Harbour inspectors and dive schools need to look at quay walls, hulls and wrecks without sending a diver down.
We want a small tethered underwater vehicle (ROV) with thrusters, camera, lamps and a gripper, to build in our own marine-instrument workshop.

1. Volume: 60 a year. We have no moulds or dies, and two fitters do all assembly.
2. Depth: 150 m in fresh and sea water, IP68.
3. Size: within 750 x 400 x 250 mm, not counting the tether and its end fitting. At most 12 kg in air. One person carries it; a hook can lift it from one point.
4. Speed: 1.5 knots ahead in still water.
5. Gripper: takes objects up to 50 mm across and brings up 0.5 kg (weight in water), with the vehicle tilting no more than 15 degrees. It keeps its hold while the vehicle backs away at full thrust, and when power fails.
6. View: live colour video from 70 degrees up to 70 degrees down, with the jaws in view when looking ahead. Light ahead, and a light that shows aft.
7. Trim: unloaded, it floats level within 3 degrees and 0 to 0.5 kg light, in both waters.
8. Console and tether exist. They give isolated 300 V DC, 480 W running and 2.4 A at most, one twisted pair and an earth core. The tether is 9 mm thick and neutral in water. It ends in a thimble eye for a 6 mm shackle, and in a slack lead with a five-pin wet-mate plug for a 16 mm connector.
9. The crew hauls on the tether with up to 490 N, aft or straight up.
10. It carries our acoustic beacon, 38 mm across on an M10 x 1 stem 18 mm long, with a clear view upward.
11. Thrust stops within 1 s of losing the link.
12. The electronics come out with hand tools, without taking the frame apart.

---

**What depth, a find in the jaws and a hauled tether ask**

- Pressure at 150 m: 1,025 x 9.81 x 150 = 1.5 MPa.
- Drag at 1.5 knots (0.77 m/s), on 0.34 x 0.21 m with a coefficient of 1.2: 0.5 x 1,000 x 0.77² x 0.071 x 1.2 = 25 N.
- A 0.5 kg find weighs 4.9 N and hangs about 0.38 m ahead of the middle: 1.9 N m nose down.
- Tether: 490 N, nearly five times the vehicle's own weight.

**Decisions**

1. **An open frame of plastic sheet.** Two 10 mm polypropylene side plates hold a polyethylene deck and bottom plate. Both plastics just float. Three kilograms of aluminium plate would weigh 1.9 kg under water and need over 2 litres more foam. Polyethylene holds small threads poorly, so M5 screws go into stainless inserts or cross dowels.

2. **Four thrusters, two of them vertical.** The horizontal pair stands 228 mm apart and drives and steers. A single vertical thruster amidships could lift the find but not level it. I estimate the centre of buoyancy 25 mm above the centre of mass, so the righting moment is 104 N x 0.025 m = 2.6 N m, and 1.9 N m would pitch the vehicle some 35 degrees. Two verticals, each 91 mm from the middle, hold it with about 13 N up in front and 8 N down behind.

3. **Flooded motors.** A dry motor needs a rotary seal against 1.5 MPa, four times over. A potted stator and wet plastic bushes need none.
   - The motor gives 0.2 N m at 3,500 rpm, 73 W. A static thrust of 20 N through a 74 mm disc needs 30 W in the jet, so 20 N is plausible.
   - The bush's flange takes that thrust.
   - A vertical thruster's 2 mm bracket sees 20 N x 59 mm = 1.2 N m at its deck screws, about 50 MPa beside the holes and the notch.
   - The blades clear the nozzle by 0.8 mm, so grit will wear them.

4. **The pressure hull lies crosswise.** Set fore and aft, a 100 mm hull 175 mm long would block both vertical jets. Crosswise it clears each by 3 mm.
   - Acrylic would hold in the heat of a 700 W converter, up to 70 W. I use aluminium with a 3 mm wall and screw the converter to one cap.
   - Collapse of a long tube: 2E/(1 - ν²) x (t/D)³ = 4.6 MPa. With 2.5 mm everywhere, as in the cradle grooves, it is still 2.6 MPa.

5. **Tubes and foam high, steel low.** Foam of 160 kg/m³ lifts 0.84 kg a litre, the aluminium float tubes only about 0.6. I still use two tubes, 60 mm across, because they take knocks and hold their volume. Foam fills the corners and sides. Three stainless weights on the bottom plate set the trim.

6. **A camera housing of its own.** The hull's ends look sideways, so the camera gets a separate aluminium cup behind an acrylic dome, with stress pR/2t = 1.5 x 37/9 = 6 MPa. A micro servo turns the camera through a 1 : 1 gear pair. Forty grams at 10 mm needs 0.004 N m, against 0.06 N m rated.

7. **A screw-driven gripper.** To hold a find against 40 N astern at a friction of 0.2, each jaw must press with 40/(2 x 0.2) = 100 N. A motor on the jaws' pivot would need 14 N m and a brake.
   - A 0.25 N m gear motor on an M6 x 1 screw of 28 % efficiency pulls 2π x 0.28 x 0.25/0.001 = 440 N, and the screw locks itself.
   - Thrust ball bearings keep this load off the gearbox.
   - With the jaws nearly shut, slanted slots turn the pull into 13.5 N m a jaw, 190 N at 71 mm without friction. With friction I expect 97 to 136 N.
   - At depth, water pushes the 12 mm rod in with 170 N. That helps the grip and leaves 270 N for opening.

8. **An anchor bar under the deck.** On top of the deck, an upward haul would pull on the inserts. From below it presses the bar against the deck. Across the 128 mm bay, 490 x 128/4 = 15.7 N m gives 57 MPa beside the bar's centre hole.

9. **Power and leads.** With all four thrusters at full power the loads would take 18.5 A at 24 V, 8 W more than the supply gives. So the control board must hold the thrusters to 14 A together, which would leave 16.5 A running and 26.5 A at peak. That limit isn't in the model yet. Each motor controller and the control board has its own fuse. Nine keyed plugs sit on the port cap. Seventeen clips hold the leads clear of the propellers, and the tether's electrical lead hangs slack.

**Making sixty a year without moulds**

- Side plates, deck, bottom plate, yokes, clamps, cradles: routed, with inside corners of 3.5 mm or more; edge holes drilled in jigs.
- Foam blocks: routed from slab.
- Hull, float and gripper tubes: sawn from stock tube, bored only at the ends.
- Caps, covers, lamps, camera housing: turned, each with its seal seat in one chucking where it can be.
- Metal brackets: laser-cut, bent at most once.
- Nozzles, propellers, cones, small gears: nylon powder, which allows blades and ducts without tooling.
- Jaws: milled from acetal plate.
- Bought: motors, servo, camera, dome, converter, controllers, modem, connectors, sensors, seals, screws.

**Assembly and service**

1. Close and test the floats and lamps; build the thrusters, the gripper and the camera housing.
2. Fit the electronics to the connector cap, plug in the converter outside the tube, close the hull and vacuum-test it.
3. Fit the anchor, cradles, thrusters, floats and foam to the deck.
4. Fit ballast, camera housing and gripper to the bottom plate.
5. Join deck and bottom plate to the starboard plate, screw the compass under the deck, then add the port plate.
6. Lift the hull in from below, strap it, plug in the leads and shackle the tether.
7. Trim in a tank.

For service, nine plugs and four strap screws free the hull. It drops through a 112 mm well that clears its 104 mm caps.

**Check against the brief**

- 60 a year without moulds or dies: met. Whether two fitters can assemble that many isn't shown; the first build must be timed.
- 150 m, IP68: to be tested; the hull's margin on collapse is 1.7 or more by calculation.
- Size: met as drawn, about 650 x 346 x 212 mm with the shackle. The longer gripper must keep within the 100 mm left.
- Mass: to be weighed. I budgeted 9.55 kg; the pieces add up to about 10.6 kg.
- Carrying and hook: the hook is met; 104 N x 46 mm/4 = 1.2 N m puts 56 MPa in the 6 mm lifting eye. Carrying is not: the two hand slots in each side plate are 15 mm high, tight for bare fingers and too low for gloves, and must be made higher.
- 1.5 knots: to be tested; 40 N static thrust against 25 N, and thrust falls with speed. The towed tether's drag comes on top and must be worked out.
- 50 mm objects: missed for smooth round ones. The tips open 66 mm, but on such a find each jaw stands about 20 degrees oblique, so a smooth round one may slip forward. A friction of 0.2 holds only to 11 degrees, so the jaws need hollow faces that reach round in front of it, at some cost in opening.
- 0.5 kg within 15 degrees: to be tested. The gripper sits 105 mm to starboard and no thruster controls roll, so I expect an 11 degree list.
- Hold at full thrust astern: missed for wide finds. On 50 mm the slots' leverage leaves about 55 N a jaw, even without friction, against the 100 N needed. On thin finds the low estimate, 97 N, is just short. The jaws need longer tails with flatter slots, and the push rod a longer stroke, worked out for 100 N a jaw with friction; the gripper grows longer and slower, and its runs need more than the 2.5 s allowed now.
- Hold without power: met by the self-locking screw, whose 28% efficiency is well below the 50% above which a screw can run back.
- View: met. The deck's edge cuts the line of sight above 79 degrees up, the dome's ring beyond 84 degrees down. The jaws lie 30 to 45 degrees to the side, inside a half field of 60.
- Light: met, two 6 W lamps ahead and one aft.
- Trim: to be tested. I estimate 0.04 kg light in fresh water and 0.3 kg in the sea, level within a degree. The fresh-water margin is thin, and the longer gripper can use it up, so the steel weights must be resized and moved to suit.
- Supply: missed as drawn, by 8 W, until the control board limits the thrusters. Without a limit, 444 W at 24 V would draw 488 W through a converter that loses 70 W at 700 W. With the thrusters held to 14 A together instead of 16 A, it would be 16.5 x 24 + 70 = 466 W even at the converter's full loss, for some 9% less thrust when all four run full. The 636 W peak draws 2.3 A, within the 2.4 A. The draw at 300 V must still be measured.
- Tether interface: met, with a 6 mm shackle and a five-pin connector 16 mm across.
- 490 N haul: to be tested. The bar sees 57 MPa by calculation, but the plastic deck and its inserts need a pull test. Above about 34 degrees the shackle's legs also lean on the bar's edge and lever it, which the 57 MPa leaves out. The anchor must be reshaped so that the shackle swings clear.
- Beacon: met, on top of the port float with nothing above it; the 18 mm stem passes 10 mm of ring and bracket and takes a 5 mm nut.
- Stop on lost link: to be tested; set to 0.5 s.
- Electronics out with the frame whole: met.

I haven't yet drawn the new jaws, longer stroke and resized, moved steel weights into the model below. The gripper holds up release until it is redrawn and tried. So do the thrusters' current limit, the hand slots and the tether anchor.

design.py (build123d, millimetres) builds the pieces and their assembly, and ends with product, the parts list, where each made piece names the folder of its shop programs. Its other words: bodies: what moves as one, the first standing still; joins: how the copies of a body hold; joints: a tree, each at 0 in the pose drawn; holds_by: the pair that keeps a setting, or hand, or load; loops: pins that close a linkage; couples: gears, screws, belts and cables; cables: drawn only; order: each copy with the way it comes from, and how far; show: about six seconds of the product at work; slack: loose by nature, but captive; in_place: wound, tied or threaded where it sits; yearly: how many are made in a year; spec: the ratings, loads, sizes and flows of such a product; turn: leaves its place by turning; drives: what moves each axis; tools: tool points with their payload; balances: it walks, flies, swims or balances. Part 1 of 4:

FILE: design.py
"""Tethered underwater inspection ROV: open plastic frame, two float tubes, four thrusters, tilting camera and gripper.

X points forward, Y to port, Z up. Round pieces lie about their own Z; plates lie on their own XY plane.
"""
import math

from build123d import *


# Screw holes (ISO 273 medium, ISO 261)
CLEAR = {2: 2.4, 3: 3.4, 3.5: 4, 4: 4.5, 5: 5.5, 6: 6.6, 8: 8.5, 10: 10.5}
PITCH = {2: 0.4, 3: 0.5, 4: 0.7, 5: 0.8, 6: 1, 8: 1.25, 10: 1, 12: 1, 16: 1, 32: 1}
PILOT = {2.2: 1.7, 3.5: 2.7, 8: 7.2}  # for thread-forming screws and inserts

# Frame
SHEET, THICK = 10, 12  # plates; clamps
HALF_W = 160  # to the side plates' inner faces
INNER_R = 3.5  # routed inside corners
PINCH = 0.5  # gap that a clamp's screws draw shut
PLATE_HALF = [(235, 0, 14), (252, 186, 12), (95, 200, 40), (62, 188, 40)]  # x, z, corner radius
PLATE_EDGE_R = 2
HAND_SLOT, HAND_SLOT_W = ((110, 178), (220, 168)), 15
END_WINDOW = [(187, 26, 7), (212, 26, 7), (218, 104, 7), (192, 104, 7)]
LONG_WINDOW_HALF = [(172, 22, 10), (177, 99, 14)]
DECK_Z, KEEL_Z = 116, 5  # undersides
DECK_TOP, KEEL_TOP = DECK_Z + SHEET, KEEL_Z + SHEET
DECK_END, DECK_BAY_X, BAY_Y = 246, (-204, 210), 64
DECK_HALF = [(DECK_BAY_X[0], BAY_Y, 6), (-DECK_END, BAY_Y, 6), (-DECK_END, HALF_W, 2), (DECK_END, HALF_W, 2), (DECK_END, BAY_Y, 6), (DECK_BAY_X[1], BAY_Y, 6)]  # x, y, corner radius
DECK_WELLS = [[(-45, 22, 12), (-72, 45, 8), (-72, 102, 12), (-110, 102, 12), (-110, 46, 8), (-137, 23, 12)],
              [(45, 22, 12), (72, 45, 8), (72, 102, 18), (136, 102, 18)], [(157, 52, 8), (192, 52, 8)]]  # port halves
DECK_SIDE_WINDOWS = [(-40, 26, 64, 146, 10), (156, 186, 62, 146, 8), (200, 236, 93, 111, 6)]  # x0, x1, y0, y1, radius; on both sides
DUCT_ROOM = [(-125, -29, 5), (-125, 29, 5), (-172, 22, 5), (-172, -22, 5)]  # about a main thruster's axis
KEEL_TAIL, KEEL_REAR, KEEL_FRONT = -192, -105, 198
KEEL_HALF = [(KEEL_TAIL, 84, 6), (KEEL_REAR, 84, 12), (KEEL_REAR, HALF_W, 2), (KEEL_FRONT, HALF_W, 2), (KEEL_FRONT, 50, 6), (171, 36, 6)]
KEEL_WELL = [(-70, -149, 16), (22, -149, 16), (22, -88, 4), (56, -88, 4), (56, -60, 6), (130, -60, 40), (130, 60, 40), (56, 60, 6), (56, 124, 8),
             (-56, 124, 8), (-56, 60, 6), (-130, 60, 40), (-130, -60, 40), (-56, -60, 6), (-56, -88, 4), (-70, -88, 9)]  # passes both vertical jets, and the hull for service
KEEL_WINDOWS = [(-170, -142, -70, -30, 8), (-180, -152, -18, -2, 6), (82, 152, -126, -84, 14), (68, 110, 80, 146, 14), (124, 184, 62, 104, 14)]
DECK_SCREW_X, KEEL_SCREW_X = (-200, -50, 50, 200), (-87, 44, 168)
DECK_TENON, KEEL_TENON, TENON_L, TENON_PLAY = (-220, 220), (-95, 186), 2, 0.3  # in grooves of the side plates
DOWEL_D, DOWEL_IN, DOWEL_PRESS, PAST_DOWEL = 10, 20, 0.1, 8
FRAME_INSERT_D = 8  # every M5 thread in the plates is a steel insert
WASHER_T = 1

# Buoyancy
FLOAT_D, FLOAT_WALL, FLOAT_L = 60, 2, 340
FLOAT_X, FLOAT_Y, FLOAT_Z = -12, 80, DECK_TOP + FLOAT_D / 2
FLOAT_SEAT, FLOAT_SPIGOT, FLOAT_CROWN, FLOAT_RIM, FLOAT_HOLLOW = 56.5, 14, 8, 3, 44
YOKE_X = (FLOAT_X - 155, FLOAT_X + 155)
YOKE_BAND, YOKE_HALF, YOKE_NOTCH = 6, 155, (14, 60, 7.5)  # notch: from, to, high
YOKE_SCREW_Y = (-147, 0, 147)
SADDLE_STEP, SADDLE_W = 1, THICK + 1  # grooves that keep a tube from sliding in its clamps
TALL_EAR, LOW_EAR = 30, 10  # under M5 x 40 and M5 x 20
FOAM_H, FOAM_R, FOAM_EDGE_R = 57, 6, 4
BLOCK_X, BLOCK_L = 221, 60
BLOCK_SCREW_Y = (82, 122)
FINGER_W, FINGER_R, FINGER_DEPTH, FINGER_X = 22, 9, 24, 112  # room behind the hand slots
SIDE_FLOAT_REAR, SIDE_FLOAT_FRONT, SIDE_FLOAT_Y = 159, 135, 112
SIDE_SCREW_X, SIDE_SCREW_Y = 85, 133
FOAM_CBORE, FOAM_SEAT = 16, 30
BALLAST, BALLAST_PITCH = (46, 40, 20), 24
BALLAST_AT = [(-169, 5), (-169, 46), (148, 114)]  # trimmed level, against the gripper

# Fittings on deck
BEACON_X, BEACON_Y = 72, 130
GUARD_D, GUARD_H, GUARD_WALL, GUARD_FLOOR, GUARD_FOOT = 58, 24, 4, 8, (30, 5)
BEACON_D, BEACON_H, BEACON_STEM = 38, 12, 18
STRIP_T = 2  # laser-cut brackets
BEACON_SCREW_DX, BEACON_BAR, BEACON_SPINE = 34, (11, 40), 26
EYE_ROD, EYE_SPAN, EYE_BEND_R, EYE_TOP, EYE_FOOT, EYE_THREAD = 6, 46, 12, 28, -18, 26  # heights over the deck's top
EYE_PLATE = (60, 14)
ANCHOR_X, ANCHOR_D, ANCHOR_DROP, ANCHOR_HOLE, ANCHOR_STUD, ANCHOR_SHANK = -234, 12.5, 12, 7, 23, 7
ANCHOR_BAR, BAR_SCREW_Y, TETHER_PULL = (25, 200, 10), (-92, -74, 74, 92), 490  # pull in N
SHACKLE_WIRE, SHACKLE_R, SHACKLE_LEG, SHACKLE_LUG = 6, 10, 20, 12
THIMBLE_R, THIMBLE_WIRE, THIMBLE_TAIL, SLEEVE_D, SLEEVE_L = 12, 7, 26, 15, 62
TETHER_D, TETHER_SAG = 9, 10
CLIP_W, CLIP_BAND, CLIP_TAB, CLIP_SCREW_DY = 10, 1.5, 2, 11
LAMP_CLIPS, SPLICE_FEED, DECK_CLIP_Y, GRIP_LEAD_X, HOUSING_LEAD_X = ((24, 46), (-30, 57)), (-50, 47), 113, 135, 109  # runs of the leads
MAIN_LEAD_X, MAIN_LEAD_Y, MAIN_CLIP_X, MAIN_CLIP_Y, WHIP_Y = -143, 93, -96, (-76, 72), 66
SPLICE_X, SPLICE_BOX, SPLICE_WALL, SPLICE_SCREW_Y, SPLICE_TAB = -189, (26, 64, 12), 2, 38, 12
SPLICE_LEAD_X, SPLICE_LEAD_Z, SPLICE_BURY = 7, 5, 20  # each sheath lies so far in the resin
CONNECTOR_X, CONNECTOR_Y, CONNECTOR_D, CONNECTOR_L, CONNECTOR_CLAMP_X = -160, -55, 16, 46, -181
CONNECTOR_THREAD, LOCKING_SLEEVE, TETHER_PLUG_L = 10, (22, 24), 42

# Lamps
LAMP_D, LAMP_BASE, LAMP_SHOULDER, LAMP_NOSE, LAMP_L = 36, 14, 16, 23, 30
LAMP_THREAD, LAMP_ROOM, LAMP_LAND, LAMP_LAND_H, LAMP_MOUTH = 32, 22, 25, 1.2, 24
WINDOW_D, WINDOW_T, LED_D, LED_T, LED_SCREW_R = 30, 4, 21, 1.6, 8
WIRE_WAY, WIRE_WAY_R = 4, 8.5  # channel under the LED's board, to the notch in its rim
LAMP_Z, FRONT_LAMP_Y, REAR_LAMP_Y = 194, (-43, 43), (-27,)
LAMP_SEAT_HALF, LAMP_SEAT_DEPTH = 15, 5
RELIEF = 2  # thread run-out

# Pressure hull: lies across the vehicle between the vertical jets, from its port end
HULL_D, HULL_WALL, HULL_L, HULL_Y, HULL_Z = 100, 3, 175, 95, 60
HULL_SEAT, HULL_SPIGOT, HULL_CORD, HULL_GROOVES = 95, 22, 2.5, (10.5, 16.5)
SEAT_PLAY = 0.08  # H8/f7
SQUEEZE, GROOVE_WIDTH = 0.2, 1.3  # of an O-ring's cord
LOCK_Z, LOCK_START = 4.5, 90  # radial screws that keep a cover in its tube
HULL_LOCKS = (18, 90, 162, 240, 300)  # uneven, so that a cap fits one way only
LOCK_LAND, MOUTH_STEP = 7, 1  # wider where those screws pass, so that their holes don't cut the O-rings
CAP_D, CAP_FLANGE, CAP_FLOOR, CAP_ROOM, PRY_R, PRY_GAP = 104, 5, 8, 85, 48.5, 1.5
PORT_M, PORT_R, VENT_R, EARTH_STUD, TAG_T = 10, 35, 36, (0, -21), 1
PORTS = ["camera", "front thruster", "beacon", "lamps", "rear thruster", "port thruster", "starboard thruster", "tether", "depth", "gripper"]
GLAND_D, GLAND_AF, GLAND_H, GLAND_THREAD, GLAND_CORD = 16.5, 12, 17, 10, 1.5
SOCKET_M, SOCKET_AF, SOCKET_L, SOCKET_THREAD, CONTACTS_D = 12, 14, 18, 7, 8
PLUG_D, PLUG_SLEEVE, PLUG_END, PLUG_WAY = 16, 16, 36, 18
SMALL_LEAD_D, WHIP_D, SLACK_LEAD_D = 4, 6, 7
CRADLE_Y, CRADLE_HALF, CRADLE_H, CRADLE_DOWEL_IN = 50, 76, DECK_Z - HULL_Z, 14
CRADLE_SCREW_X, STRAP_SCREW_X, STRAP_BAND, SADDLE_D = 60, 65, 7, HULL_D - SADDLE_STEP

# Electronics, from the connector cap's floor and the tray's underside
TRAY_L, TRAY_W, TRAY_T, TRAY_NECK, TRAY_NECK_L, TRAY_FLANGE = 129, 72, 5, 42, 16, 23  # leads the motor controllers' 12 W to the cap, on thermal paste
TRAY_DROP, TRAY_SCREW_Y, TRAY_SCREW_Z, TRAY_NOTCH, PAST_TRAY = 13, 12, 16.5, (114, 25), TRAY_L + 4
CONVERTER, CONVERTER_HOLES = (57.9, 61, 12.7), (48.3, 50.8)  # half-brick; its 70 W pass straight through the converter cap, on thermal paste
INPUT_PINS = {"+300V_FUSED": (17.78, 1), "ENABLE": (7.62, 1), "EARTH": (-7.62, 1), "RETURN": (-17.78, 1)}  # a half-brick's two rows: y, diameter
OUTPUT_PINS = {"+24V": (17.78, 2), "SENSE+": (7.62, 1), "TRIM": (0, 1), "SENSE-": (-7.62, 1), "GND": (-17.78, 2)}
CONVERTER_PIN_L, SOLDER_PLAY, CONVERTER_THREAD = 4.6, 0.3, 7
CONVERTER_BOARD_D, CONVERTER_BOARD_HALF = 83, (30.5, 31.5)  # round on top; flats at the sides and below
CONVERTER_SOCKETS = {"300 V": (12.5, 33.5), "24 V": (-6, 33.5)}  # at the top of the hull, far from any leak water
MINI_FIT_PITCH, XT60_PITCH, CONTACT_H, WIRE_HOLE = 5.5, 7.2, 10, 3  # Mini-Fit Jr for 300 V, XT60 for 24 V
COVER_D, COVER_T, COVER_NOTCH = 84, 1, (-16, 23, 28)  # notch: from, to, floor
STANDOFF_H, STANDOFF_STUD, STANDOFF_NECK, STANDOFF_R, STANDOFF_ANGLES = 20, 6, 0.75, 36, (180, 270, 342)
CAN_X, CAN_Y, CAN_WAY = 13, (-7, -18.5), 12  # electrolytic capacitors on both sides, which stand through the cover
SUPPLY_WIRE_D, OUTPUT_WIRE_D = 2, 3.5  # 0.5 mm2 for 600 V, and 2.5 mm2, both in silicone
P_CLIP_AT, P_CLIP_T, P_CLIP_SEAT, P_CLIP_REACH = (115, 29), 1.2, 2.6, 8
SERVICE_LOOP = (82, 31, 42)  # the slack of the converter's leads: x of its tip, y and z of its run over the control board
ESC_X, ESC, ESC_HOLES, TAB_T = 74, (40, 16, 12), 47, 3.5
ESC_Y = {"starboard thruster": -27, "port thruster": -9, "rear thruster": 9, "front thruster": 27}
MODEM_X, MODEM, MODEM_HOLES = 35, (44, 30, 12), 52
BOARD_T, BOARD_HOLE, BOARD_INSET, SPACER_H, TALL_SPACER_H = 1.6, 3.2, 4, 6, 18
CONTROL_X, CONTROL_BOARD = 73, (110, 70)
POWER_X, POWER_BOARD = 83, (60, 70)
CONTROL_SOCKETS = {"starboard thruster": (49, -20), "port thruster": (49, -7), "rear thruster": (49, 7), "front thruster": (49, 20),
                   "beacon": (-49, 11), "lamps": (-49, -11), "camera": (-30, 28), "gripper": (-7, 28), "depth": (10, 28), "leak": (26, 28),
                   "modem": (-36, -28), "supply": (-17, -27)}
POWER_SOCKETS = {"starboard thruster": (-16.5, -22.5), "port thruster": (-16.5, -13.2), "rear thruster": (-16.5, 13.2), "front thruster": (-16.5, 22.5),
                 "inlet": (-13.5, 0), "control": (24, -15)}
XH_H, VH_H = 7, 9  # JST sockets
LEAK_PROBE, LEAK_PROBE_R = (14, 5, 4), 43.5  # on the end of the cap's spigot, where 2 ml of water reach it

# Camera housing, from its rear face
HOUSING_X, HOUSING_Z, HOUSING_D, HOUSING_L, HOUSING_FLOOR = 142, 62, 72, 52, 11
HOUSING_PORT, COMPASS_PORT, HOUSING_HOLES, HOUSING_THREAD = (20, 16), (-20, 16), (36, 16, 0, -10), 7
FLANGE_D, FLANGE_T, DOME_SCREW_R, DOME_SCREWS = 100, 8, 46, 6
DOME_R, DOME_WALL, DOME_RIM_D, DOME_RIM_T, DOME_RING_T = 37, 4.5, 84, 6, 10
DOME_SEAL, SMALL_CORD = 72, 2

# Camera, about the dome's centre, where the lens has its pupil
TILT_X = HOUSING_X + HOUSING_L + DOME_RIM_T
BASE_X, BASE_Y, BASE_HALF, BASE_SCREWS = HOUSING_X + HOUSING_FLOOR - TILT_X, (-7, 12), 27, ((-2, -22), (-2, 22))
SERVO_Y, SERVO_CASE, SERVO_MID, SERVO_DOWN, SERVO_EARS, SERVO_EAR_T, SERVO_HOLES = 2.5, (22.8, 12.2, 22.7), -5.3, 15.9, 32.3, 2.5, 27.8
HORN_TOP, HORN_T, HORN_W, HORN_REACH = 15, 2, 7, 11
MODULE, TEETH, SECTOR_TEETH, PRESSURE_ANGLE, BACKLASH, PINION_T, PINION_WEB = 1, 28, 17, 20, 0.24, 5.5, 1.6  # spur gears 1 : 1
CAMERA_X, CAMERA_W, CAMERA_HOLES, CRADLE_T, CAMERA_BOSS = -11, 25, 20, 2, 5.5
TILT_HUB_D, TILT_HUB_Y, CHEEK_T, CHEEK_GAP, POST_W = 11, (-19, 21), 3.2, 0.4, 6
TILT_PIN_D, TILT_PIN_L, INSERT_D, INSERT_L = 4, 4, 4.5, 5.5

# Compass: potted in a pod under the deck, some 145 from the nearest motor
COMPASS, COMPASS_POD, COMPASS_X, COMPASS_Y, COMPASS_SCREW_Y = (16, 14, 4), (44, 26, 12), 148, 120, (68, 88)
COMPASS_LEAD, COMPASS_CLIP_Y = (7, 6), (-14, 36)  # lead: beside the pod's middle, and off the deck

# Thrusters, from the motor's foot along the jet
VERTICAL_X, VERTICAL_Z = 91, 128
MAIN_X, MAIN_Y, MAIN_Z = -132.5, 114, 80  # let into the deck, to push near the centre of drag
PROP_D, PROP_PITCH, BLADES, BLADE_Z, TIP_GAP = 74, 65, 3, 18, 0.8
BLADE_ROWS = [(16, 18, 3.4), (24, 25, 2.8), (31, 28, 2.3), (38, 22, 1.9)]  # radius, chord, thickness
NOZZLE_D, NOZZLE_IN, NOZZLE_OUT = 88, -4, 36
POD_D, POD_T, ARM_T, ARMS = 39, 6, 3, 4
FOOT_R, FOOT_Z, FOOT, FOOT_HOLES, FOOT_HOLE_DEPTH = 48, 16, (28, 23), (19, 14), 9.6  # across, along
MOTOR_FLANGE_D, MOTOR_FLANGE_T, MOTOR_PILOT_D, MOTOR_PILOT_L, MOTOR_SCREW_R = 34, 4, 14, 5, 12
STATOR_D, STATOR_BORE, STATOR_Z, STATOR_L, STATOR_SLOTS = 28, 10, 8, 14, 9
ROTOR_D, ROTOR_Z, ROTOR_TOP, ROTOR_END, MAGNETS, PROP_SCREW_R = 35, 5, 30, 4, 12, 9
FLOOD_D, FLOOD_R = 4.5, 8  # holes that let the air out of a motor and water to its bushes
SHAFT_D, SHAFT_END, BUSH_D, BUSH_L, BUSH_FLANGE, END_PLAY = 5, -12.5, 7, 5, (11, 1), 0.15
BUSH_PRESS, BUSH_BORE = 0.04, 5.06  # the bore closes by the press, and then leaves the shaft 0.06
COLLAR_D, COLLAR_L = 10, 6  # DIN 705
COLLAR_Z = -MOTOR_PILOT_L - BUSH_FLANGE[1] - END_PLAY - COLLAR_L / 2
HUB_END, SPINNER_H, SPINNER_SEAT, NOSE_H, NOSE_SEAT, LEAD_D = 2.5, 11, 3.5, 13, 2, 5
BOOT_X, BOOT_W, BOOT_WALL, BOOT_SPIGOT, BOOT_BORE = (8, 34), 9.6, 1.2, 7, 4  # potting shell of the motor's lead
SHEATH_END, PHASE_D, PHASE_R, GROMMET_FLANGE = 17, 1.3, 1.1, (6.5, 1.5)
BRACKET_W, BRACKET_FOOT, BRACKET_SCREW = 50, 18, (11, 17)
BRACKET_H, MAIN_BRACKET_H, HOUSING_BRACKET_H = 31, 52, 51

# Gripper, from the front end of its tube
GRIP_X, GRIP_Y, GRIP_D, GRIP_WALL, GRIP_L = 227, -105, 36, 3, 200
GRIP_Z = KEEL_TOP + GRIP_D / 2
GRIP_CLAMP_X, CLAMP_BAND, CLAMP_EAR = (68, 185), 5, 8
GRIP_SCREW_DY, CONNECTOR_SCREW_DY = 28, 22
GRIP_SEAT, GRIP_SPIGOT, GRIP_GROOVE, GRIP_LOCKS, KEY_SEAT_D = 31, 16, 11.5, 3, 5.8
COVER_PLAY, ROD_PLAY = 0.14, 0.08  # as cut; the hard coat leaves 0.09 and 0.055
REAR_COVER_T, FRONT_COVER_T, SKIRT_BORE = 6, 12, 28
MOUNT_Z, MOUNT_L, MOUNT_D, MOUNT_COLLAR, MOUNT_WEB = -107, 36, 29.5, 6, (29, 33)
GEAR_D, GEAR_L, GEAR_CAN, GEAR_BOSS, GEAR_PCD, GEAR_SHAFT, GEAR_SHAFT_L = 28, 27, 38, 16, 22, 6, 16
THRUST_D, THRUST_T, THRUST_RING = 14, 5, 1.5  # F6-14M
SCREW_M, SCREW_HUB_D, SCREW_HUB_Z, SCREW_THREAD_Z, SCREW_TIP, SET_SCREW_Z = 6, 13, 3, 37, 73, 10  # from the gearbox's face
NUT_Z, NUT_L, NUT_D, NUT_FLANGE = -57, 25, 16, (27.4, 5)
GUIDE_D, GUIDE_L, GUIDE_R, GUIDE_SEAT = 4, 65, 10.3, 6
ROD_D, ROD_STUB, ROD_BORE, ROD_BORE_DEPTH, ROD_SEAL, SEAL_ROOM = 12, 12, 6.5, 16, (20, 5), 8
STROKE, TONGUE_T, TONGUE_W, TONGUE_L, TONGUE_END = 13.5, 4, 11, 40, 6.5
OVERTRAVEL, STROKE_BUFFER = 2, (12.2, NUT_D, 3)  # room past shut, as the jaws bend, and past open, where the buffer alone stops the drive
HEAD_BASE, HEAD_PILOT, HEAD_SCREWS, HEAD_THREAD, FORK_FLATS, FORK_GAP, FORK_END = 6, 2, (27, 9), 7.5, 34.7, 25.4, 9
PIVOT_Z, PIVOT_D, CAM_PIN_D, SHOULDER_L, CAM_ARM, CAM_ANGLE = 79, 6, 5, 35, 32, 27.5
JAW_T, JAW_LAP, JAW_TAIL_T, JAW_LAP_X, JAW_TAIL_X = 25, 12.4, 10.3, 18, -6
JAW_BACK = [(77, 0, 0), (77, 6, 3), (58, 20, 30), (-42, 27, 24), (-54, 2, 20), (-47, -24, 16), (0, -17, 18), (18, 2, 12)]
JAW_TEETH = [(24, 2, 0), (29, 6, INNER_R), (34, 2, 0), (39, 6, INNER_R), (44, 2, 0), (49, 6, INNER_R), (54, 2, 0), (60, 6, INNER_R), (65, 0, 0)]
SLIDER, SLIDER_R, SLIDER_PLAY = (12, 8, 10.1), 3, 0.1  # spreads the cam screw's load in the jaw
JAW_SWING = math.degrees(math.asin(CAM_ARM * math.sin(math.radians(CAM_ANGLE)) / (CAM_ARM - STROKE))) - CAM_ANGLE

X, Y, Z = Vector(1, 0, 0), Vector(0, 1, 0), Vector(0, 0, 1)
UP, DOWN = (Align.CENTER, Align.CENTER, Align.MIN), (Align.CENTER, Align.CENTER, Align.MAX)
SIDES = (-1, 1)


# ---------------------------------------------------------------- sketches and features that pieces share

def at(origin, z_dir=Z, x_dir=None):
    return Plane(origin=origin, x_dir=x_dir, z_dir=z_dir).location


def polar(radius, degrees):
    return radius * math.cos(math.radians(degrees)), radius * math.sin(math.radians(degrees))


def grid(dx, dy, x=0, y=0):
    return [(x + i * dx / 2, y + j * dy / 2) for i in SIDES for j in SIDES]


def mirrored(half):
    return [(-x, y, r) for x, y, r in reversed(half)]


def both_sides(half):
    return half + [(x, -y, r) for x, y, r in reversed(half)]


def outline(corners):
    """A polygon of (x, y, corner radius)."""
    with BuildSketch() as sketch:
        with BuildLine():
            Polyline([c[:2] for c in corners], close=True)
        make_face()
        for x, y, radius in corners:
            if radius:
                fillet(sketch.vertices().sort_by_distance((x, y, 0))[0], radius)
    return sketch.sketch


def window(x0, x1, y0, y1, radius):
    return outline([(x0, y0, radius), (x1, y0, radius), (x1, y1, radius), (x0, y1, radius)])


def half_section(*corners):
    """The half section of a round piece from (diameter, z) or (diameter, z, chamfer)."""
    with BuildSketch(Plane.XZ) as sketch:
        with BuildLine():
            Polyline([(c[0] / 2, c[1]) for c in corners], close=True)
        make_face()
        for d, z, *bevel in corners:
            if bevel:
                chamfer(sketch.vertices().sort_by_distance((d / 2, z, 0))[0], bevel[0])
    return sketch.sketch


def inside_corners(sketch):
    face = sketch.faces()[0]
    return [v for v in sketch.vertices() if sum(face.is_inside(Vector(v) + Vector(*polar(0.1, 15 * k + 7))) for k in range(24)) > 13]


def groove_root(seat, cord):
    return seat - 2 * cord * (1 - SQUEEZE)


def sealed_spigot(seat, length, cord, grooves, land=LOCK_LAND, play=SEAT_PLAY):
    """Corners of a spigot with O-ring grooves, from its shoulder at z = 0 to its lead-in."""
    d, root, half = seat - play, groove_root(seat, cord), cord * GROOVE_WIDTH / 2
    shoulder = [(d + MOUTH_STEP, 0), (d + MOUTH_STEP, land - 0.5), (d, land)] if land else [(d, 0)]
    return [*shoulder, *[c for z in grooves for c in ((d, z - half), (root, z - half), (root, z + half), (d, z + half))], (d, length, 0.5)]


def sealed_tube(d, wall, length, seat, rear, front, land=LOCK_LAND):
    """The half section of a tube with a bored seal seat and a lead-in at each end."""
    bore, mouth, lead_in = d - 2 * wall, seat + MOUTH_STEP, 1.5
    way_in = [(mouth + 0.6, 0), (mouth, 0.8), (mouth, land), (seat, land + lead_in)] if land else [(mouth, 0), (seat, lead_in)]
    return half_section((d, 0), (d, length), *[(across, length - z) for across, z in way_in], (seat, length - front),
                        (bore, length - front), (bore, rear), (seat, rear), *reversed(way_in))


def saddle_grooves(d, stations):
    for z in stations:
        near, far = z - SADDLE_W / 2, z + SADDLE_W / 2
        revolve(half_section((d - SADDLE_STEP, near), (d, near), (d, far), (d - SADDLE_STEP, far)), Axis.Z, mode=Mode.SUBTRACT)


def blind(d, depth):
    Cylinder(d / 2, depth, align=DOWN, mode=Mode.SUBTRACT)


TAP_DEPTH = {2: 5.2, 3: 6.5, 4: 8.2, 5: 11.5}


def tapped(m, depth=None):
    """A blind thread, with its core hole two pitches deeper."""
    depth = depth or TAP_DEPTH[m]
    blind(m, depth)
    blind(m - PITCH[m], depth + 2 * PITCH[m])


def radial(d, z, count, start=LOCK_START):
    """Places round a cylinder, looking outward."""
    return [at((*polar(d / 2, a), z), (*polar(1, a), 0), Z) for a in (start + 360 * k / count for k in range(count))]


def hull_locks(d, z=LOCK_Z):
    return [place for angle in HULL_LOCKS for place in radial(d, z, 1, angle)]


def rear_locks(d):
    """The first looks down, and its head keys the gripper to the bottom plate."""
    return radial(d, LOCK_Z, GRIP_LOCKS, -LOCK_START)


def port(name):
    return polar(PORT_R, 360 * PORTS.index(name) / len(PORTS))


def board_holes(size, x=0):
    return grid(size[0] - 2 * BOARD_INSET, size[1] - 2 * BOARD_INSET, x)


def clip_axis(d=LEAD_D):
    return d / 2 + CLIP_BAND


def clip_at(x, y, face, to_screw):
    """A clip on the plate's face at that height, with its lead through x, y."""
    out = -Z if face == DECK_Z else Z
    return at((x, y, face), out, to_screw.cross(out))


def clip_screws(*faces):
    return [tuple((clip * Pos(0, CLIP_SCREW_DY)).position)[:2] for clip in ALL_CLIPS.values() if round(clip.position.Z) in faces]


# Screw patterns
BLOCK_SCREWS = [(i * BLOCK_X, j * y) for i in SIDES for j in SIDES for y in BLOCK_SCREW_Y]
FOAM_SCREWS = BLOCK_SCREWS + [(-SIDE_SCREW_X, -SIDE_SCREW_Y), (SIDE_SCREW_X, -SIDE_SCREW_Y), (-SIDE_SCREW_X, SIDE_SCREW_Y)]
BEACON_SCREWS = [(BEACON_X + i * BEACON_SCREW_DX, BEACON_Y) for i in SIDES]
YOKE_SCREWS = [(x, y) for x in YOKE_X for y in YOKE_SCREW_Y]
BRACKET_SCREWS = grid(2 * (VERTICAL_X - FOOT_R - BRACKET_SCREW[0]), 2 * BRACKET_SCREW[1])
SPLICE_SCREWS = [(SPLICE_X, j * SPLICE_SCREW_Y) for j in SIDES]
MAIN_SCREWS = grid(2 * BRACKET_SCREW[1], 2 * (MAIN_Y - FOOT_R - BRACKET_SCREW[0]), MAIN_X - FOOT_Z)
BAR_SCREWS = [(ANCHOR_X, y) for y in BAR_SCREW_Y]
CRADLE_SCREWS = grid(2 * CRADLE_SCREW_X, 2 * CRADLE_Y)
EYE_LEGS = [(i * EYE_SPAN / 2, 0) for i in SIDES]
POD_SCREWS = [(COMPASS_X, y) for y in COMPASS_SCREW_Y]
CLIPS = {"Cable clip": [*[clip_at(i * VERTICAL_X, DECK_CLIP_Y, DECK_Z, -X) for i in SIDES], clip_at(HOUSING_LEAD_X, DECK_CLIP_Y, DECK_Z, X),
                        clip_at(MAIN_X + POD_T + BOOT_W / 2, MAIN_CLIP_Y[0], KEEL_TOP, X), clip_at(MAIN_LEAD_X, MAIN_CLIP_Y[1], KEEL_TOP, -X),
                        *[clip_at(MAIN_CLIP_X, y, KEEL_TOP, Y) for y in (MAIN_LEAD_Y, MAIN_Y)]],
         "Small clip": [*[clip_at(x, j * y, DECK_TOP, Y * -j) for x, y in LAMP_CLIPS for j in SIDES], clip_at(SPLICE_FEED[0], DECK_CLIP_Y, DECK_Z, -X),
                        *[clip_at(COMPASS_X + COMPASS_LEAD[0], y, DECK_Z, -X) for y in COMPASS_CLIP_Y], *[clip_at(GRIP_LEAD_X, j * 42, KEEL_TOP, X) for j in SIDES]],
         "Whip clip": [clip_at(-85, WHIP_Y, KEEL_TOP, Y)]}
ALL_CLIPS = {f"{name}-{k + 1}": clip for name, clips in CLIPS.items() for k, clip in enumerate(clips)}
DECK_THREADS = FOAM_SCREWS + BEACON_SCREWS + YOKE_SCREWS + BRACKET_SCREWS + MAIN_SCREWS + BAR_SCREWS + SPLICE_SCREWS + POD_SCREWS + clip_screws(DECK_Z, DECK_TOP)
GRIP_SCREWS = [(x, GRIP_Y + j * GRIP_SCREW_DY) for x in GRIP_CLAMP_X for j in SIDES]
CONNECTOR_SCREWS = [(CONNECTOR_CLAMP_X, CONNECTOR_Y + j * CONNECTOR_SCREW_DY) for j in SIDES]
HOUSING_FOOT_SCREWS = [(HOUSING_X - STRIP_T + BRACKET_SCREW[0], j * BRACKET_SCREW[1]) for j in SIDES]
BALLAST_SCREWS = [(x + i * BALLAST_PITCH / 2, y) for x, y in BALLAST_AT for i in SIDES]
KEEL_THREADS = GRIP_SCREWS + CONNECTOR_SCREWS + HOUSING_FOOT_SCREWS + clip_screws(KEEL_TOP) + BALLAST_SCREWS
ESC_SCREWS = [(ESC_X + i * ESC_HOLES / 2, y) for y in ESC_Y.values() for i in SIDES]
MODEM_SCREWS = [(MODEM_X, j * MODEM_HOLES / 2) for j in SIDES]
CONTROL_SCREWS, POWER_SCREWS = board_holes(CONTROL_BOARD, CONTROL_X), board_holes(POWER_BOARD, POWER_X)
TRAY_THREADS = ESC_SCREWS + MODEM_SCREWS + CONTROL_SCREWS + POWER_SCREWS
P_CLIP_SCREWS = [(P_CLIP_AT[0], j * P_CLIP_AT[1]) for j in SIDES]
CONVERTER_SCREWS, STANDOFFS = grid(*CONVERTER_HOLES), [polar(STANDOFF_R, angle) for angle in STANDOFF_ANGLES]
CONVERTER_PINS = {name: (i * CONVERTER_HOLES[0] / 2, y, d) for i, row in ((1, INPUT_PINS), (-1, OUTPUT_PINS)) for name, (y, d) in row.items()}
TRAY_SCREWS = [(j * TRAY_SCREW_Y, TRAY_SCREW_Z - TRAY_DROP) for j in SIDES]  # on the connector cap


# ---------------------------------------------------------------- frame

def plate_grooves():
    return [window(x0 - INNER_R, x1 + INNER_R, z, z + SHEET + TENON_PLAY, INNER_R) for (x0, x1), z in ((DECK_TENON, DECK_Z), (KEEL_TENON, KEEL_Z))]


def make_starboard_side_plate():
    (x0, z0), (x1, z1) = HAND_SLOT
    with BuildPart() as plate:
        with BuildSketch():
            add(outline(PLATE_HALF + mirrored(PLATE_HALF)))
            for corners in (LONG_WINDOW_HALF + mirrored(LONG_WINDOW_HALF), END_WINDOW, mirrored(END_WINDOW)):
                add(outline(corners), mode=Mode.SUBTRACT)
            for i in SIDES:
                SlotCenterPoint((i * (x0 + x1) / 2, (z0 + z1) / 2), (i * x1, z1), HAND_SLOT_W, mode=Mode.SUBTRACT)
        extrude(amount=SHEET)
        fillet(plate.edges().group_by(Axis.Z)[0] + plate.edges().group_by(Axis.Z)[-1], PLATE_EDGE_R)
        for groove in plate_grooves():
            extrude(groove, TENON_L, mode=Mode.SUBTRACT)
        with Locations([(x, DECK_Z + SHEET / 2) for x in DECK_SCREW_X] + [(x, KEEL_Z + SHEET / 2) for x in KEEL_SCREW_X]):
            Hole(CLEAR[5] / 2)
    return plate.part


def make_port_side_plate():
    with BuildPart() as plate:
        add(make_starboard_side_plate())
        mirror(about=Plane.XY.offset(SHEET / 2), mode=Mode.REPLACE)
    return plate.part


def tenoned(half, tenon):
    """The outline of a cross plate, with a tenon along each side and reliefs for the cutter at its ends."""
    with BuildSketch() as sketch:
        add(outline(both_sides(half)))
        with Locations([(0, j * HALF_W) for j in SIDES]):
            add(window(*tenon, -TENON_L, TENON_L, 0))
        with Locations([(x + i * INNER_R, j * HALF_W) for x, i in zip(tenon, SIDES) for j in SIDES]):
            Circle(INNER_R, mode=Mode.SUBTRACT)
    return sketch.sketch


def edge_screws(stations):
    return [at((x, j * (HALF_W + TENON_L), SHEET / 2), Y * j) for j in SIDES for x in stations]


EDGE_HOLE_DEPTH = TENON_L + DOWEL_IN + PAST_DOWEL


def dowel_joints(stations):
    """Press seats for cross dowels, and the screw holes that reach them from both edges."""
    with Locations([(x, j * (HALF_W - DOWEL_IN)) for x in stations for j in SIDES]):
        Hole((DOWEL_D - DOWEL_PRESS) / 2)
    with Locations(edge_screws(stations)):
        blind(CLEAR[5], EDGE_HOLE_DEPTH)


def make_deck():
    with BuildPart() as deck:
        with BuildSketch():
            add(tenoned(DECK_HALF, DECK_TENON))
            for half in DECK_WELLS:
                add(outline(both_sides(half)), mode=Mode.SUBTRACT)
            for opening in DECK_SIDE_WINDOWS + [(x0, x1, -y1, -y0, r) for x0, x1, y0, y1, r in DECK_SIDE_WINDOWS]:
                add(window(*opening), mode=Mode.SUBTRACT)
            with Locations([(0, j * MAIN_Y) for j in SIDES]):
                add(outline(DUCT_ROOM), mode=Mode.SUBTRACT)
        extrude(amount=SHEET)
        dowel_joints(DECK_SCREW_X)
        for d, places in ((PILOT[FRAME_INSERT_D], DECK_THREADS), (CLEAR[5], CRADLE_SCREWS), (CLEAR[6], EYE_LEGS), (PLUG_WAY, [(BEACON_X, BEACON_Y)])):
            with Locations(places):
                Hole(d / 2)
    return deck.part


def make_bottom_plate():
    with BuildPart() as plate:
        with BuildSketch():
            add(tenoned(KEEL_HALF, KEEL_TENON))
            add(outline(KEEL_WELL), mode=Mode.SUBTRACT)
            for opening in KEEL_WINDOWS:
                add(window(*opening), mode=Mode.SUBTRACT)
        extrude(amount=SHEET)
        dowel_joints(KEEL_SCREW_X)
        with Locations(KEEL_THREADS):
            Hole(PILOT[FRAME_INSERT_D] / 2)
        with Locations((GRIP_X - GRIP_L + LOCK_Z, GRIP_Y)):  # for the head of the gripper's key screw
            Hole(KEY_SEAT_D / 2)
    return plate.part


def on_edge(places, height, way=Y):
    """Places in the middle of a clamp's edge."""
    return [at((x, height, THICK / 2), way) for x in places]


def yoke(lamps):
    """Clamps both float tubes to the deck, and carries lamps in saddles."""
    axis, lamp_axis = FLOAT_D / 2, LAMP_Z - DECK_TOP
    seat_top = lamp_axis - LAMP_D / 2 + LAMP_SEAT_DEPTH
    with BuildPart() as part:
        with BuildSketch() as sketch:
            add(outline([(-YOKE_HALF, PINCH, 0), (YOKE_HALF, PINCH, 0), (YOKE_HALF, TALL_EAR, 2), (-YOKE_HALF, TALL_EAR, 2)]))
            with Locations([(j * FLOAT_Y, axis) for j in SIDES]):
                Circle(axis + YOKE_BAND)
            for y in lamps:
                inner, outer = y - math.copysign(LAMP_SEAT_HALF, y), math.copysign(FLOAT_Y, y)
                add(window(min(inner, outer), max(inner, outer), PINCH, seat_top, 0))
                with Locations((y, lamp_axis)):
                    Circle(LAMP_D / 2, mode=Mode.SUBTRACT)
            with Locations([(j * FLOAT_Y, 0) for j in SIDES]):
                SlotCenterToCenter(FLOAT_D, FLOAT_D - SADDLE_STEP, rotation=90, mode=Mode.SUBTRACT)
            add(window(-YOKE_HALF, YOKE_HALF, -axis, PINCH, 0), mode=Mode.SUBTRACT)
            with Locations([(j * sum(YOKE_NOTCH[:2]) / 2, 0) for j in SIDES]):  # ways for the lamp leads
                Rectangle(YOKE_NOTCH[1] - YOKE_NOTCH[0], 2 * YOKE_NOTCH[2], mode=Mode.SUBTRACT)
            fillet(inside_corners(sketch), INNER_R)
        extrude(amount=THICK)
        for m, places in ((5, YOKE_SCREW_Y), (4, lamps)):
            with Locations(on_edge(places, 0, -Y)):
                blind(CLEAR[m], lamp_axis)
    return part.part


def make_front_yoke():
    return yoke(FRONT_LAMP_Y)


def make_rear_yoke():
    return yoke(REAR_LAMP_Y)


def saddle_clamp(d, axis, band, screw, ear):
    """An arch over a tube whose axis lies that high over the face that the two screws go into."""
    half = screw + CLAMP_EAR
    with BuildPart() as part:
        with BuildSketch() as sketch:
            add(outline([(-half, PINCH, 0), (half, PINCH, 0), (half, ear, 2), (-half, ear, 2)]))
            with Locations((0, axis)):
                Circle(d / 2 + band)
            with Locations((0, axis - d / 2)):
                SlotOverall(2 * d, d, rotation=90, mode=Mode.SUBTRACT)
            add(window(-half, half, -d, PINCH, 0), mode=Mode.SUBTRACT)
            fillet(inside_corners(sketch), INNER_R)
        extrude(amount=THICK)
        with Locations(on_edge((-screw, screw), ear)):
            Hole(CLEAR[5] / 2)
    return part.part


def make_hull_strap():
    return saddle_clamp(SADDLE_D, 0, STRAP_BAND, STRAP_SCREW_X, LOW_EAR)


def make_gripper_clamp():
    return saddle_clamp(GRIP_D, GRIP_D / 2, CLAMP_BAND, GRIP_SCREW_DY, TALL_EAR)


def make_connector_clamp():
    return saddle_clamp(CONNECTOR_D, CONNECTOR_D / 2, CLAMP_BAND, CONNECTOR_SCREW_DY, LOW_EAR)


CRADLE_HOLES = on_edge((-STRAP_SCREW_X, STRAP_SCREW_X), 0, -Y) + on_edge((-CRADLE_SCREW_X, CRADLE_SCREW_X), CRADLE_H)
CRADLE_DOWELS = [(i * x, y) for x, y in ((STRAP_SCREW_X, CRADLE_DOWEL_IN), (CRADLE_SCREW_X, CRADLE_H - CRADLE_DOWEL_IN)) for i in SIDES]


def make_hull_cradle():
    """Hangs under the deck; the hull comes up into it through the bottom plate."""
    with BuildPart() as cradle:
        with BuildSketch():
            add(window(-CRADLE_HALF, CRADLE_HALF, 0, CRADLE_H, 2))
            Circle(SADDLE_D / 2, mode=Mode.SUBTRACT)
        extrude(amount=THICK)
        with Locations(CRADLE_DOWELS):
            Hole((DOWEL_D - DOWEL_PRESS) / 2)
        with Locations(CRADLE_HOLES):
            blind(CLEAR[5], CRADLE_DOWEL_IN + PAST_DOWEL)
    return cradle.part


def make_ballast_weight():
    with BuildPart() as weight:
        with BuildSketch():
            Rectangle(*BALLAST[:2])
        extrude(amount=BALLAST[2])
        with GridLocations(BALLAST_PITCH, 0, 2, 1):
            Hole(CLEAR[5] / 2)
    return weight.part


# ---------------------------------------------------------------- buoyancy

def make_float_tube():
    with BuildPart() as tube:
        revolve(sealed_tube(FLOAT_D, FLOAT_WALL, FLOAT_L, FLOAT_SEAT, FLOAT_SPIGOT + 1, FLOAT_SPIGOT + 1, land=0), Axis.Z)
        saddle_grooves(FLOAT_D, [x - FLOAT_X + FLOAT_L / 2 for x in YOKE_X])
    return tube.part


FLOAT_GROOVE = FLOAT_SPIGOT - 4


def make_float_cap():
    with BuildPart() as cap:
        revolve(half_section((0, -FLOAT_RIM), (FLOAT_D, -FLOAT_RIM), (FLOAT_D, 0), *sealed_spigot(FLOAT_SEAT, FLOAT_SPIGOT, SMALL_CORD, [FLOAT_GROOVE], land=0),
                             (FLOAT_HOLLOW, FLOAT_SPIGOT), (FLOAT_HOLLOW, 1), (0, 1)), Axis.Z)
        with BuildSketch(Plane.XZ):  # crown
            with BuildLine():
                Polyline((FLOAT_D / 4, -FLOAT_CROWN), (0, -FLOAT_CROWN), (0, -FLOAT_RIM), (FLOAT_D / 2, -FLOAT_RIM))
                TangentArc((FLOAT_D / 4, -FLOAT_CROWN), (FLOAT_D / 2, -FLOAT_RIM), tangent=(1, 0))
            make_face()
        revolve(axis=Axis.Z)
    return cap.part


def foam_float(ends, inner, finger_rooms, screws):
    """A block of rigid foam against the port side plate; the starboard ones are the same, turned round."""
    with BuildPart() as block:
        extrude(window(*ends, inner, HALF_W, FOAM_R), FOAM_H)
        fillet(block.edges().group_by(Axis.Z)[-1], FOAM_EDGE_R)
        with BuildSketch(Plane.XY.offset(FOAM_H)):
            for x0, x1 in finger_rooms:
                add(window(x0, x1, HALF_W - FINGER_W, HALF_W + FINGER_W, FINGER_R))
        extrude(amount=-FINGER_DEPTH, mode=Mode.SUBTRACT)
        with Locations([(x, y, FOAM_H) for x, y in screws]):
            CounterBoreHole(CLEAR[5] / 2, FOAM_CBORE / 2, FOAM_H - FOAM_SEAT)
    return block.part


BLOCK_FINGER_ROOM = [(-BLOCK_L / 2 - FINGER_W, BLOCK_L / 2 + FINGER_W)]
SIDE_FINGER_ROOMS = [(-SIDE_FLOAT_REAR - FINGER_W, -FINGER_X), (FINGER_X, SIDE_FLOAT_REAR + FINGER_W)]


def make_corner_float():
    return foam_float((-BLOCK_L / 2, BLOCK_L / 2), BAY_Y, BLOCK_FINGER_ROOM, [(0, y) for y in BLOCK_SCREW_Y])


def make_starboard_float():
    return foam_float((-SIDE_FLOAT_FRONT, SIDE_FLOAT_REAR), SIDE_FLOAT_Y, SIDE_FINGER_ROOMS, [(i * SIDE_SCREW_X, SIDE_SCREW_Y) for i in SIDES])


BEACON_WELL = 20  # for the beacon's nut and lead


def make_port_float():
    with BuildPart() as block:
        add(foam_float((-SIDE_FLOAT_REAR, SIDE_FLOAT_FRONT), SIDE_FLOAT_Y, SIDE_FINGER_ROOMS, [(-SIDE_SCREW_X, SIDE_SCREW_Y)]))
        with Locations(BEACON_SCREWS):
            Hole(CLEAR[5] / 2)
        with Locations((BEACON_X, BEACON_Y, FOAM_H)):
            CounterBoreHole(PLUG_WAY / 2, BEACON_WELL / 2, FOAM_H - FOAM_SEAT)
    return block.part


# ---------------------------------------------------------------- fittings on deck

def make_beacon_bracket():
    with BuildPart() as bracket:
        with BuildSketch() as sketch:
            Rectangle(2 * BEACON_SCREW_DX, BEACON_SPINE)
            with Locations([(i * BEACON_SCREW_DX, SIDE_FLOAT_Y - BEACON_Y + BEACON_BAR[1] / 2) for i in SIDES]):
                Rectangle(*BEACON_BAR)
            fillet(sketch.vertices(), 2)
        extrude(amount=STRIP_T)
        Hole(CLEAR[10] / 2)
        with GridLocations(2 * BEACON_SCREW_DX, 0, 2, 1):
            Hole(CLEAR[5] / 2)
    return bracket.part


GUARD_DRAINS, DRAIN_D = radial(GUARD_D, GUARD_FLOOR + 2.5, 2), 4


def make_beacon_guard_ring():
    bore = GUARD_D - 2 * GUARD_WALL
    with BuildPart() as ring:
        revolve(half_section((CLEAR[10], 0), (GUARD_FOOT[0], 0), GUARD_FOOT, (GUARD_D, GUARD_FOOT[1]), (GUARD_D, GUARD_H, 1),
                             (bore, GUARD_H, 1), (bore, GUARD_FLOOR), (CLEAR[10], GUARD_FLOOR)), Axis.Z)
        with Locations(GUARD_DRAINS):
            blind(DRAIN_D, 2 * GUARD_WALL)
    return ring.part


def make_beacon():
    with BuildPart() as beacon:
        Cylinder(BEACON_D / 2, BEACON_H, align=UP)
        fillet(beacon.edges().sort_by(Axis.Z)[-1], 8)
        Cylinder(PORT_M / 2, BEACON_STEM, align=DOWN)
    return beacon.part


def make_lifting_eye():
    half = EYE_SPAN / 2
    with BuildPart() as eye:
        with BuildLine(Plane.XZ):
            FilletPolyline((-half, EYE_FOOT), (-half, EYE_TOP), (half, EYE_TOP), (half, EYE_FOOT), radius=EYE_BEND_R)
        with BuildSketch(Plane((-half, 0, EYE_FOOT))):
            Circle(EYE_ROD / 2)
        sweep()
    return eye.part


def make_eye_plate():
    with BuildPart() as plate:
        with BuildSketch():
            SlotOverall(*EYE_PLATE)
        extrude(amount=STRIP_T)
        with Locations(EYE_LEGS):
            Hole(CLEAR[6] / 2)
    return plate.part


def make_anchor_bar():
    """Bridges the deck's rear bay from below, so that hauling on the tether presses it against the deck."""
    with BuildPart() as bar:
        with BuildSketch():
            Rectangle(*ANCHOR_BAR[:2])
        extrude(amount=ANCHOR_BAR[2])
        Hole(CLEAR[8] / 2)
        with Locations([(0, y) for y in BAR_SCREW_Y]):
            Hole(CLEAR[5] / 2)
    return bar.part


def make_tether_anchor():
    """Hangs under the anchor bar; the shackle's pin goes through it."""
    collar = 19
    with BuildPart() as post:
        revolve(half_section((0, -ANCHOR_STUD), (8, -ANCHOR_STUD, 0.8), (8, 0), (collar, 0), (collar, 3, 0.5), (ANCHOR_D, 3),
                             (ANCHOR_D, ANCHOR_DROP + 8, 1.5), (0, ANCHOR_DROP + 8)), Axis.Z)
        with Locations(at((0, 0, ANCHOR_DROP), Y)):
            Hole(ANCHOR_HOLE / 2)
    return post.part


def make_shackle():
    """The pin lies along Y through the origin; the bow points to -X."""
    with BuildPart() as shackle:
        with BuildLine():
            Line((0, SHACKLE_R), (-SHACKLE_LEG, SHACKLE_R))
            CenterArc((-SHACKLE_LEG, 0), SHACKLE_R, 90, 180)
            Line((-SHACKLE_LEG, -SHACKLE_R), (0, -SHACKLE_R))
        with BuildSketch(Plane((0, SHACKLE_R, 0), z_dir=X)):
            Circle(SHACKLE_WIRE / 2)
        sweep()
        with Locations([at((0, j * SHACKLE_R, 0), Y) for j in SIDES]):
            Cylinder(SHACKLE_LUG / 2, SHACKLE_WIRE + 1)
            Hole(SHACKLE_WIRE / 2)
    return shackle.part


SHACKLE_HALF = SHACKLE_R + SHACKLE_WIRE / 2 + 0.5
SHACKLE_TIP = -SHACKLE_HALF - 9


def make_shackle_pin():
    with BuildPart() as pin:
        revolve(half_section((0, SHACKLE_TIP), (SHACKLE_WIRE, SHACKLE_TIP, 0.5), (SHACKLE_WIRE, SHACKLE_HALF), (10, SHACKLE_HALF),
                             (10, SHACKLE_HALF + 2), (0, SHACKLE_HALF + 2)), Axis.Z)
        with Locations(at((0, 0, SHACKLE_HALF + 5), X)):
            Cylinder(4.5, 3)
            Hole(1.5)
    return pin.part

def make_tether_thimble():
    """The eye of the tether's strength member and its sleeve. The eye lies in the XY plane, the tether leaves along -X."""
    turn = math.degrees(math.acos(THIMBLE_R / (THIMBLE_TAIL + 8)))
    with BuildPart() as thimble:
        Torus(THIMBLE_R, THIMBLE_WIRE / 2)
        for j in SIDES:
            start = Vector(*polar(THIMBLE_R, j * (180 - turn)))
            leg = Vector(-THIMBLE_TAIL - 3, j * THIMBLE_WIRE / 2) - start
            with Locations(at(start, leg)):
                Cylinder(THIMBLE_WIRE / 2 - 0.5, leg.length, align=UP)
        with Locations(at((-THIMBLE_TAIL, 0, 0), -X)):
            Cylinder(SLEEVE_D / 2, SLEEVE_L, align=UP)
    return thimble.part


def make_tether_connector():
    """The whip's half, with the thread for the locking sleeve."""
    with BuildPart() as socket:
        revolve(half_section((0, 0), (CONNECTOR_D, 0, 3), (CONNECTOR_D, CONNECTOR_L, 0.6), (0, CONNECTOR_L)), Axis.Z)
        with Locations((0, 0, CONNECTOR_L)):
            blind(CONTACTS_D, CONNECTOR_THREAD)
    return socket.part


def locking_plug(m, thread_l, sleeve_d, sleeve_l, length):
    """Moulded on its lead; the sleeve's mouth is at z = 0."""
    contacts = CONTACTS_D - 0.1
    with BuildPart() as plug:
        revolve(half_section((0, 1), (contacts, 1, 0.5), (contacts, thread_l), (m, thread_l), (m, 0), (sleeve_d, 0, 0.5), (sleeve_d, sleeve_l, 1),
                             (m, sleeve_l), (m - 3, length), (0, length)), Axis.Z)
    return plug.part


def make_tether_plug():
    return locking_plug(CONNECTOR_D, CONNECTOR_THREAD, *LOCKING_SLEEVE, TETHER_PLUG_L)


SHEATH_Y = SPLICE_BOX[1] / 2 - SPLICE_WALL - SPLICE_BURY
SPLICE_SHEATHS = [at((i * SPLICE_LEAD_X, j * SHEATH_Y, SPLICE_LEAD_Z), Y * -j) for i in SIDES for j in SIDES]


def resin_room(box):
    with BuildSketch(Plane.XY.offset(SPLICE_WALL)) as room:
        RectangleRounded(box[0] - 2 * SPLICE_WALL, box[1] - 2 * SPLICE_WALL, 1)
    return room.sketch


def make_splice_box():
    """The floor is closed and the four leads fill their holes, so it holds the resin."""
    with BuildPart() as box:
        with BuildSketch():
            RectangleRounded(*SPLICE_BOX[:2], 3)
        extrude(amount=SPLICE_BOX[2])
        with BuildSketch():
            SlotCenterToCenter(2 * SPLICE_SCREW_Y, SPLICE_TAB, rotation=90)
        extrude(amount=SPLICE_WALL)
        extrude(resin_room(SPLICE_BOX), SPLICE_BOX[2], mode=Mode.SUBTRACT)
        with GridLocations(0, 2 * SPLICE_SCREW_Y, 1, 2):
            Hole(CLEAR[5] / 2)
        with Locations(SPLICE_SHEATHS):
            blind(SMALL_LEAD_D, SPLICE_BURY + SPLICE_WALL)
    return box.part


def make_splice_potting():
    with BuildPart() as resin:
        extrude(resin_room(SPLICE_BOX), SPLICE_BOX[2] - SPLICE_WALL - 1)
        with Locations(SPLICE_SHEATHS):
            blind(SMALL_LEAD_D, SPLICE_BURY)
    return resin.part


POD_SHEATH = at((SPLICE_WALL + SPLICE_BURY - COMPASS_POD[0] / 2, *COMPASS_LEAD), X)
IN_POD = Pos((COMPASS_POD[0] - COMPASS[0]) / 2 - SPLICE_WALL, 0, SPLICE_WALL)


def make_compass_pod():
    """The sensor lies on the floor, square against the end wall, and the resin buries it and the end of its lead."""
    length, width, height = COMPASS_POD
    screws = [(y - COMPASS_Y, 0) for y in COMPASS_SCREW_Y]
    with BuildPart() as pod:
        add(block(length, width, height, 3))
        with BuildSketch():
            SlotCenterPoint((-length / 2, 0), screws[0], SPLICE_TAB)
        extrude(amount=TAB_T)
        extrude(resin_room(COMPASS_POD), height, mode=Mode.SUBTRACT)
        with Locations(screws):
            Hole(CLEAR[5] / 2)
        with Locations(POD_SHEATH):
            blind(SMALL_LEAD_D, SPLICE_BURY + SPLICE_WALL)
    return pod.part


def make_compass_potting():
    with BuildPart() as resin:
        extrude(resin_room(COMPASS_POD), COMPASS_POD[2] - SPLICE_WALL - 1)
        with Locations(IN_POD):
            add(block(*COMPASS), mode=Mode.SUBTRACT)
        with Locations(POD_SHEATH):
            blind(SMALL_LEAD_D, SPLICE_BURY)
    return resin.part


# ---------------------------------------------------------------- lamps

WINDOW_Z = LAMP_NOSE + LAMP_LAND_H
BEZEL_Z = LAMP_SHOULDER + 0.3  # the bezel seats on the window
BEZEL_RELIEF, BEZEL_SEAT = LAMP_THREAD + 0.4, WINDOW_D + 0.3


def wire_way(start, end):
    with BuildSketch() as slot:
        with Locations((0, (start + end) / 2)):
            SlotCenterToCenter(end - start, WIRE_WAY, rotation=90)
    return slot.sketch


def make_lamp_body():
    neck = LAMP_THREAD - 1.5
    with BuildPart() as body:
        revolve(half_section((PORT_M, 0), (LAMP_D, 0, 1), (LAMP_D, LAMP_SHOULDER), (neck, LAMP_SHOULDER), (neck, LAMP_SHOULDER + RELIEF),
                             (LAMP_THREAD, LAMP_SHOULDER + RELIEF), (LAMP_THREAD, LAMP_NOSE, 0.6), (LAMP_LAND, LAMP_NOSE), (LAMP_LAND, WINDOW_Z),
                             (LAMP_ROOM, WINDOW_Z), (LAMP_ROOM, LAMP_BASE), (PORT_M, LAMP_BASE)), Axis.Z)
        extrude(Plane.XY.offset(LAMP_BASE) * wire_way(0, WIRE_WAY_R), -WIRE_WAY, mode=Mode.SUBTRACT)
        with Locations([(i * LED_SCREW_R, 0, LAMP_BASE) for i in SIDES]):
            tapped(2)
        with Locations(radial(LAMP_D, THICK / 2, 1, -90)):
            tapped(4)
    return body.part


def make_lamp_bezel():
    relief, seat, lip = BEZEL_RELIEF, BEZEL_SEAT, WINDOW_Z + WINDOW_T
    with BuildPart() as bezel:
        revolve(half_section((LAMP_THREAD, BEZEL_Z), (LAMP_D, BEZEL_Z), (LAMP_D, LAMP_L, 1), (LAMP_MOUTH, LAMP_L), (LAMP_MOUTH, lip), (seat, lip),
                             (seat, LAMP_NOSE + RELIEF), (relief, LAMP_NOSE + RELIEF), (relief, LAMP_NOSE), (LAMP_THREAD, LAMP_NOSE)), Axis.Z)
    return bezel.part


def make_lamp_window():
    with BuildPart() as pane:
        Cylinder(WINDOW_D / 2, WINDOW_T, align=UP)
        chamfer(pane.edges().filter_by(GeomType.CIRCLE), 0.4)
    return pane.part


def make_led_module():
    with BuildPart() as led:
        Cylinder(LED_D / 2, LED_T, align=UP)
        Cylinder(5, 8, align=UP)
        fillet(led.edges().sort_by(Axis.Z)[-1], 4.5)
        extrude(wire_way(WIRE_WAY_R, LED_D), LED_T, mode=Mode.SUBTRACT)
        with GridLocations(2 * LED_SCREW_R, 0, 2, 1):
            Hole(CLEAR[2] / 2)
    return led.part


# ---------------------------------------------------------------- pressure hull

def make_hull_tube():
    with BuildPart() as tube:
        revolve(sealed_tube(HULL_D, HULL_WALL, HULL_L, HULL_SEAT, HULL_SPIGOT + 1, HULL_SPIGOT + 1), Axis.Z)
        saddle_grooves(HULL_D, [HULL_Y + j * CRADLE_Y for j in SIDES])
        with Locations(hull_locks(HULL_D) + hull_locks(HULL_D, HULL_L - LOCK_Z)):
            blind(CLEAR[3], 2 * HULL_WALL)
    return tube.part


ANODE_THREAD = 7.5


def hull_cap():
    with BuildPart() as cap:
        revolve(half_section((0, -CAP_FLANGE), (CAP_D, -CAP_FLANGE, 1), (CAP_D, 0), *sealed_spigot(HULL_SEAT, HULL_SPIGOT, HULL_CORD, HULL_GROOVES),
                             (CAP_ROOM, HULL_SPIGOT, 0.5), (CAP_ROOM, CAP_FLOOR), (0, CAP_FLOOR)), Axis.Z)
        with PolarLocations(PRY_R, 2):  # notches to pry it out
            Box(CAP_FLANGE, CAP_D, PRY_GAP, align=(Align.MIN, Align.CENTER, Align.MAX), mode=Mode.SUBTRACT)
        with Locations(hull_locks(HULL_SEAT + MOUTH_STEP)):
            tapped(3)
    return cap.part


def make_connector_cap():
    with BuildPart() as cap:
        add(hull_cap())
        with PolarLocations(PORT_R, len(PORTS)):
            Hole(PORT_M / 2)
        with Locations([(x, y, CAP_FLOOR) for x, y in (*TRAY_SCREWS, EARTH_STUD)]):
            tapped(4)
        with Locations(at((0, 0, -CAP_FLANGE), -Z)):
            tapped(5, ANODE_THREAD)
    return cap.part


def make_converter_cap():
    with BuildPart() as cap:
        add(hull_cap())
        with Locations((VENT_R, 0)):
            Hole(PORT_M / 2)
        with Locations([(x, y, CAP_FLOOR) for x, y in CONVERTER_SCREWS + STANDOFFS]):
            tapped(3, CONVERTER_THREAD)
    return cap.part


DOME_BORE, DOME_GROOVE = 2 * (DOME_R - DOME_WALL), DOME_SEAL + 2 * SMALL_CORD * GROOVE_WIDTH
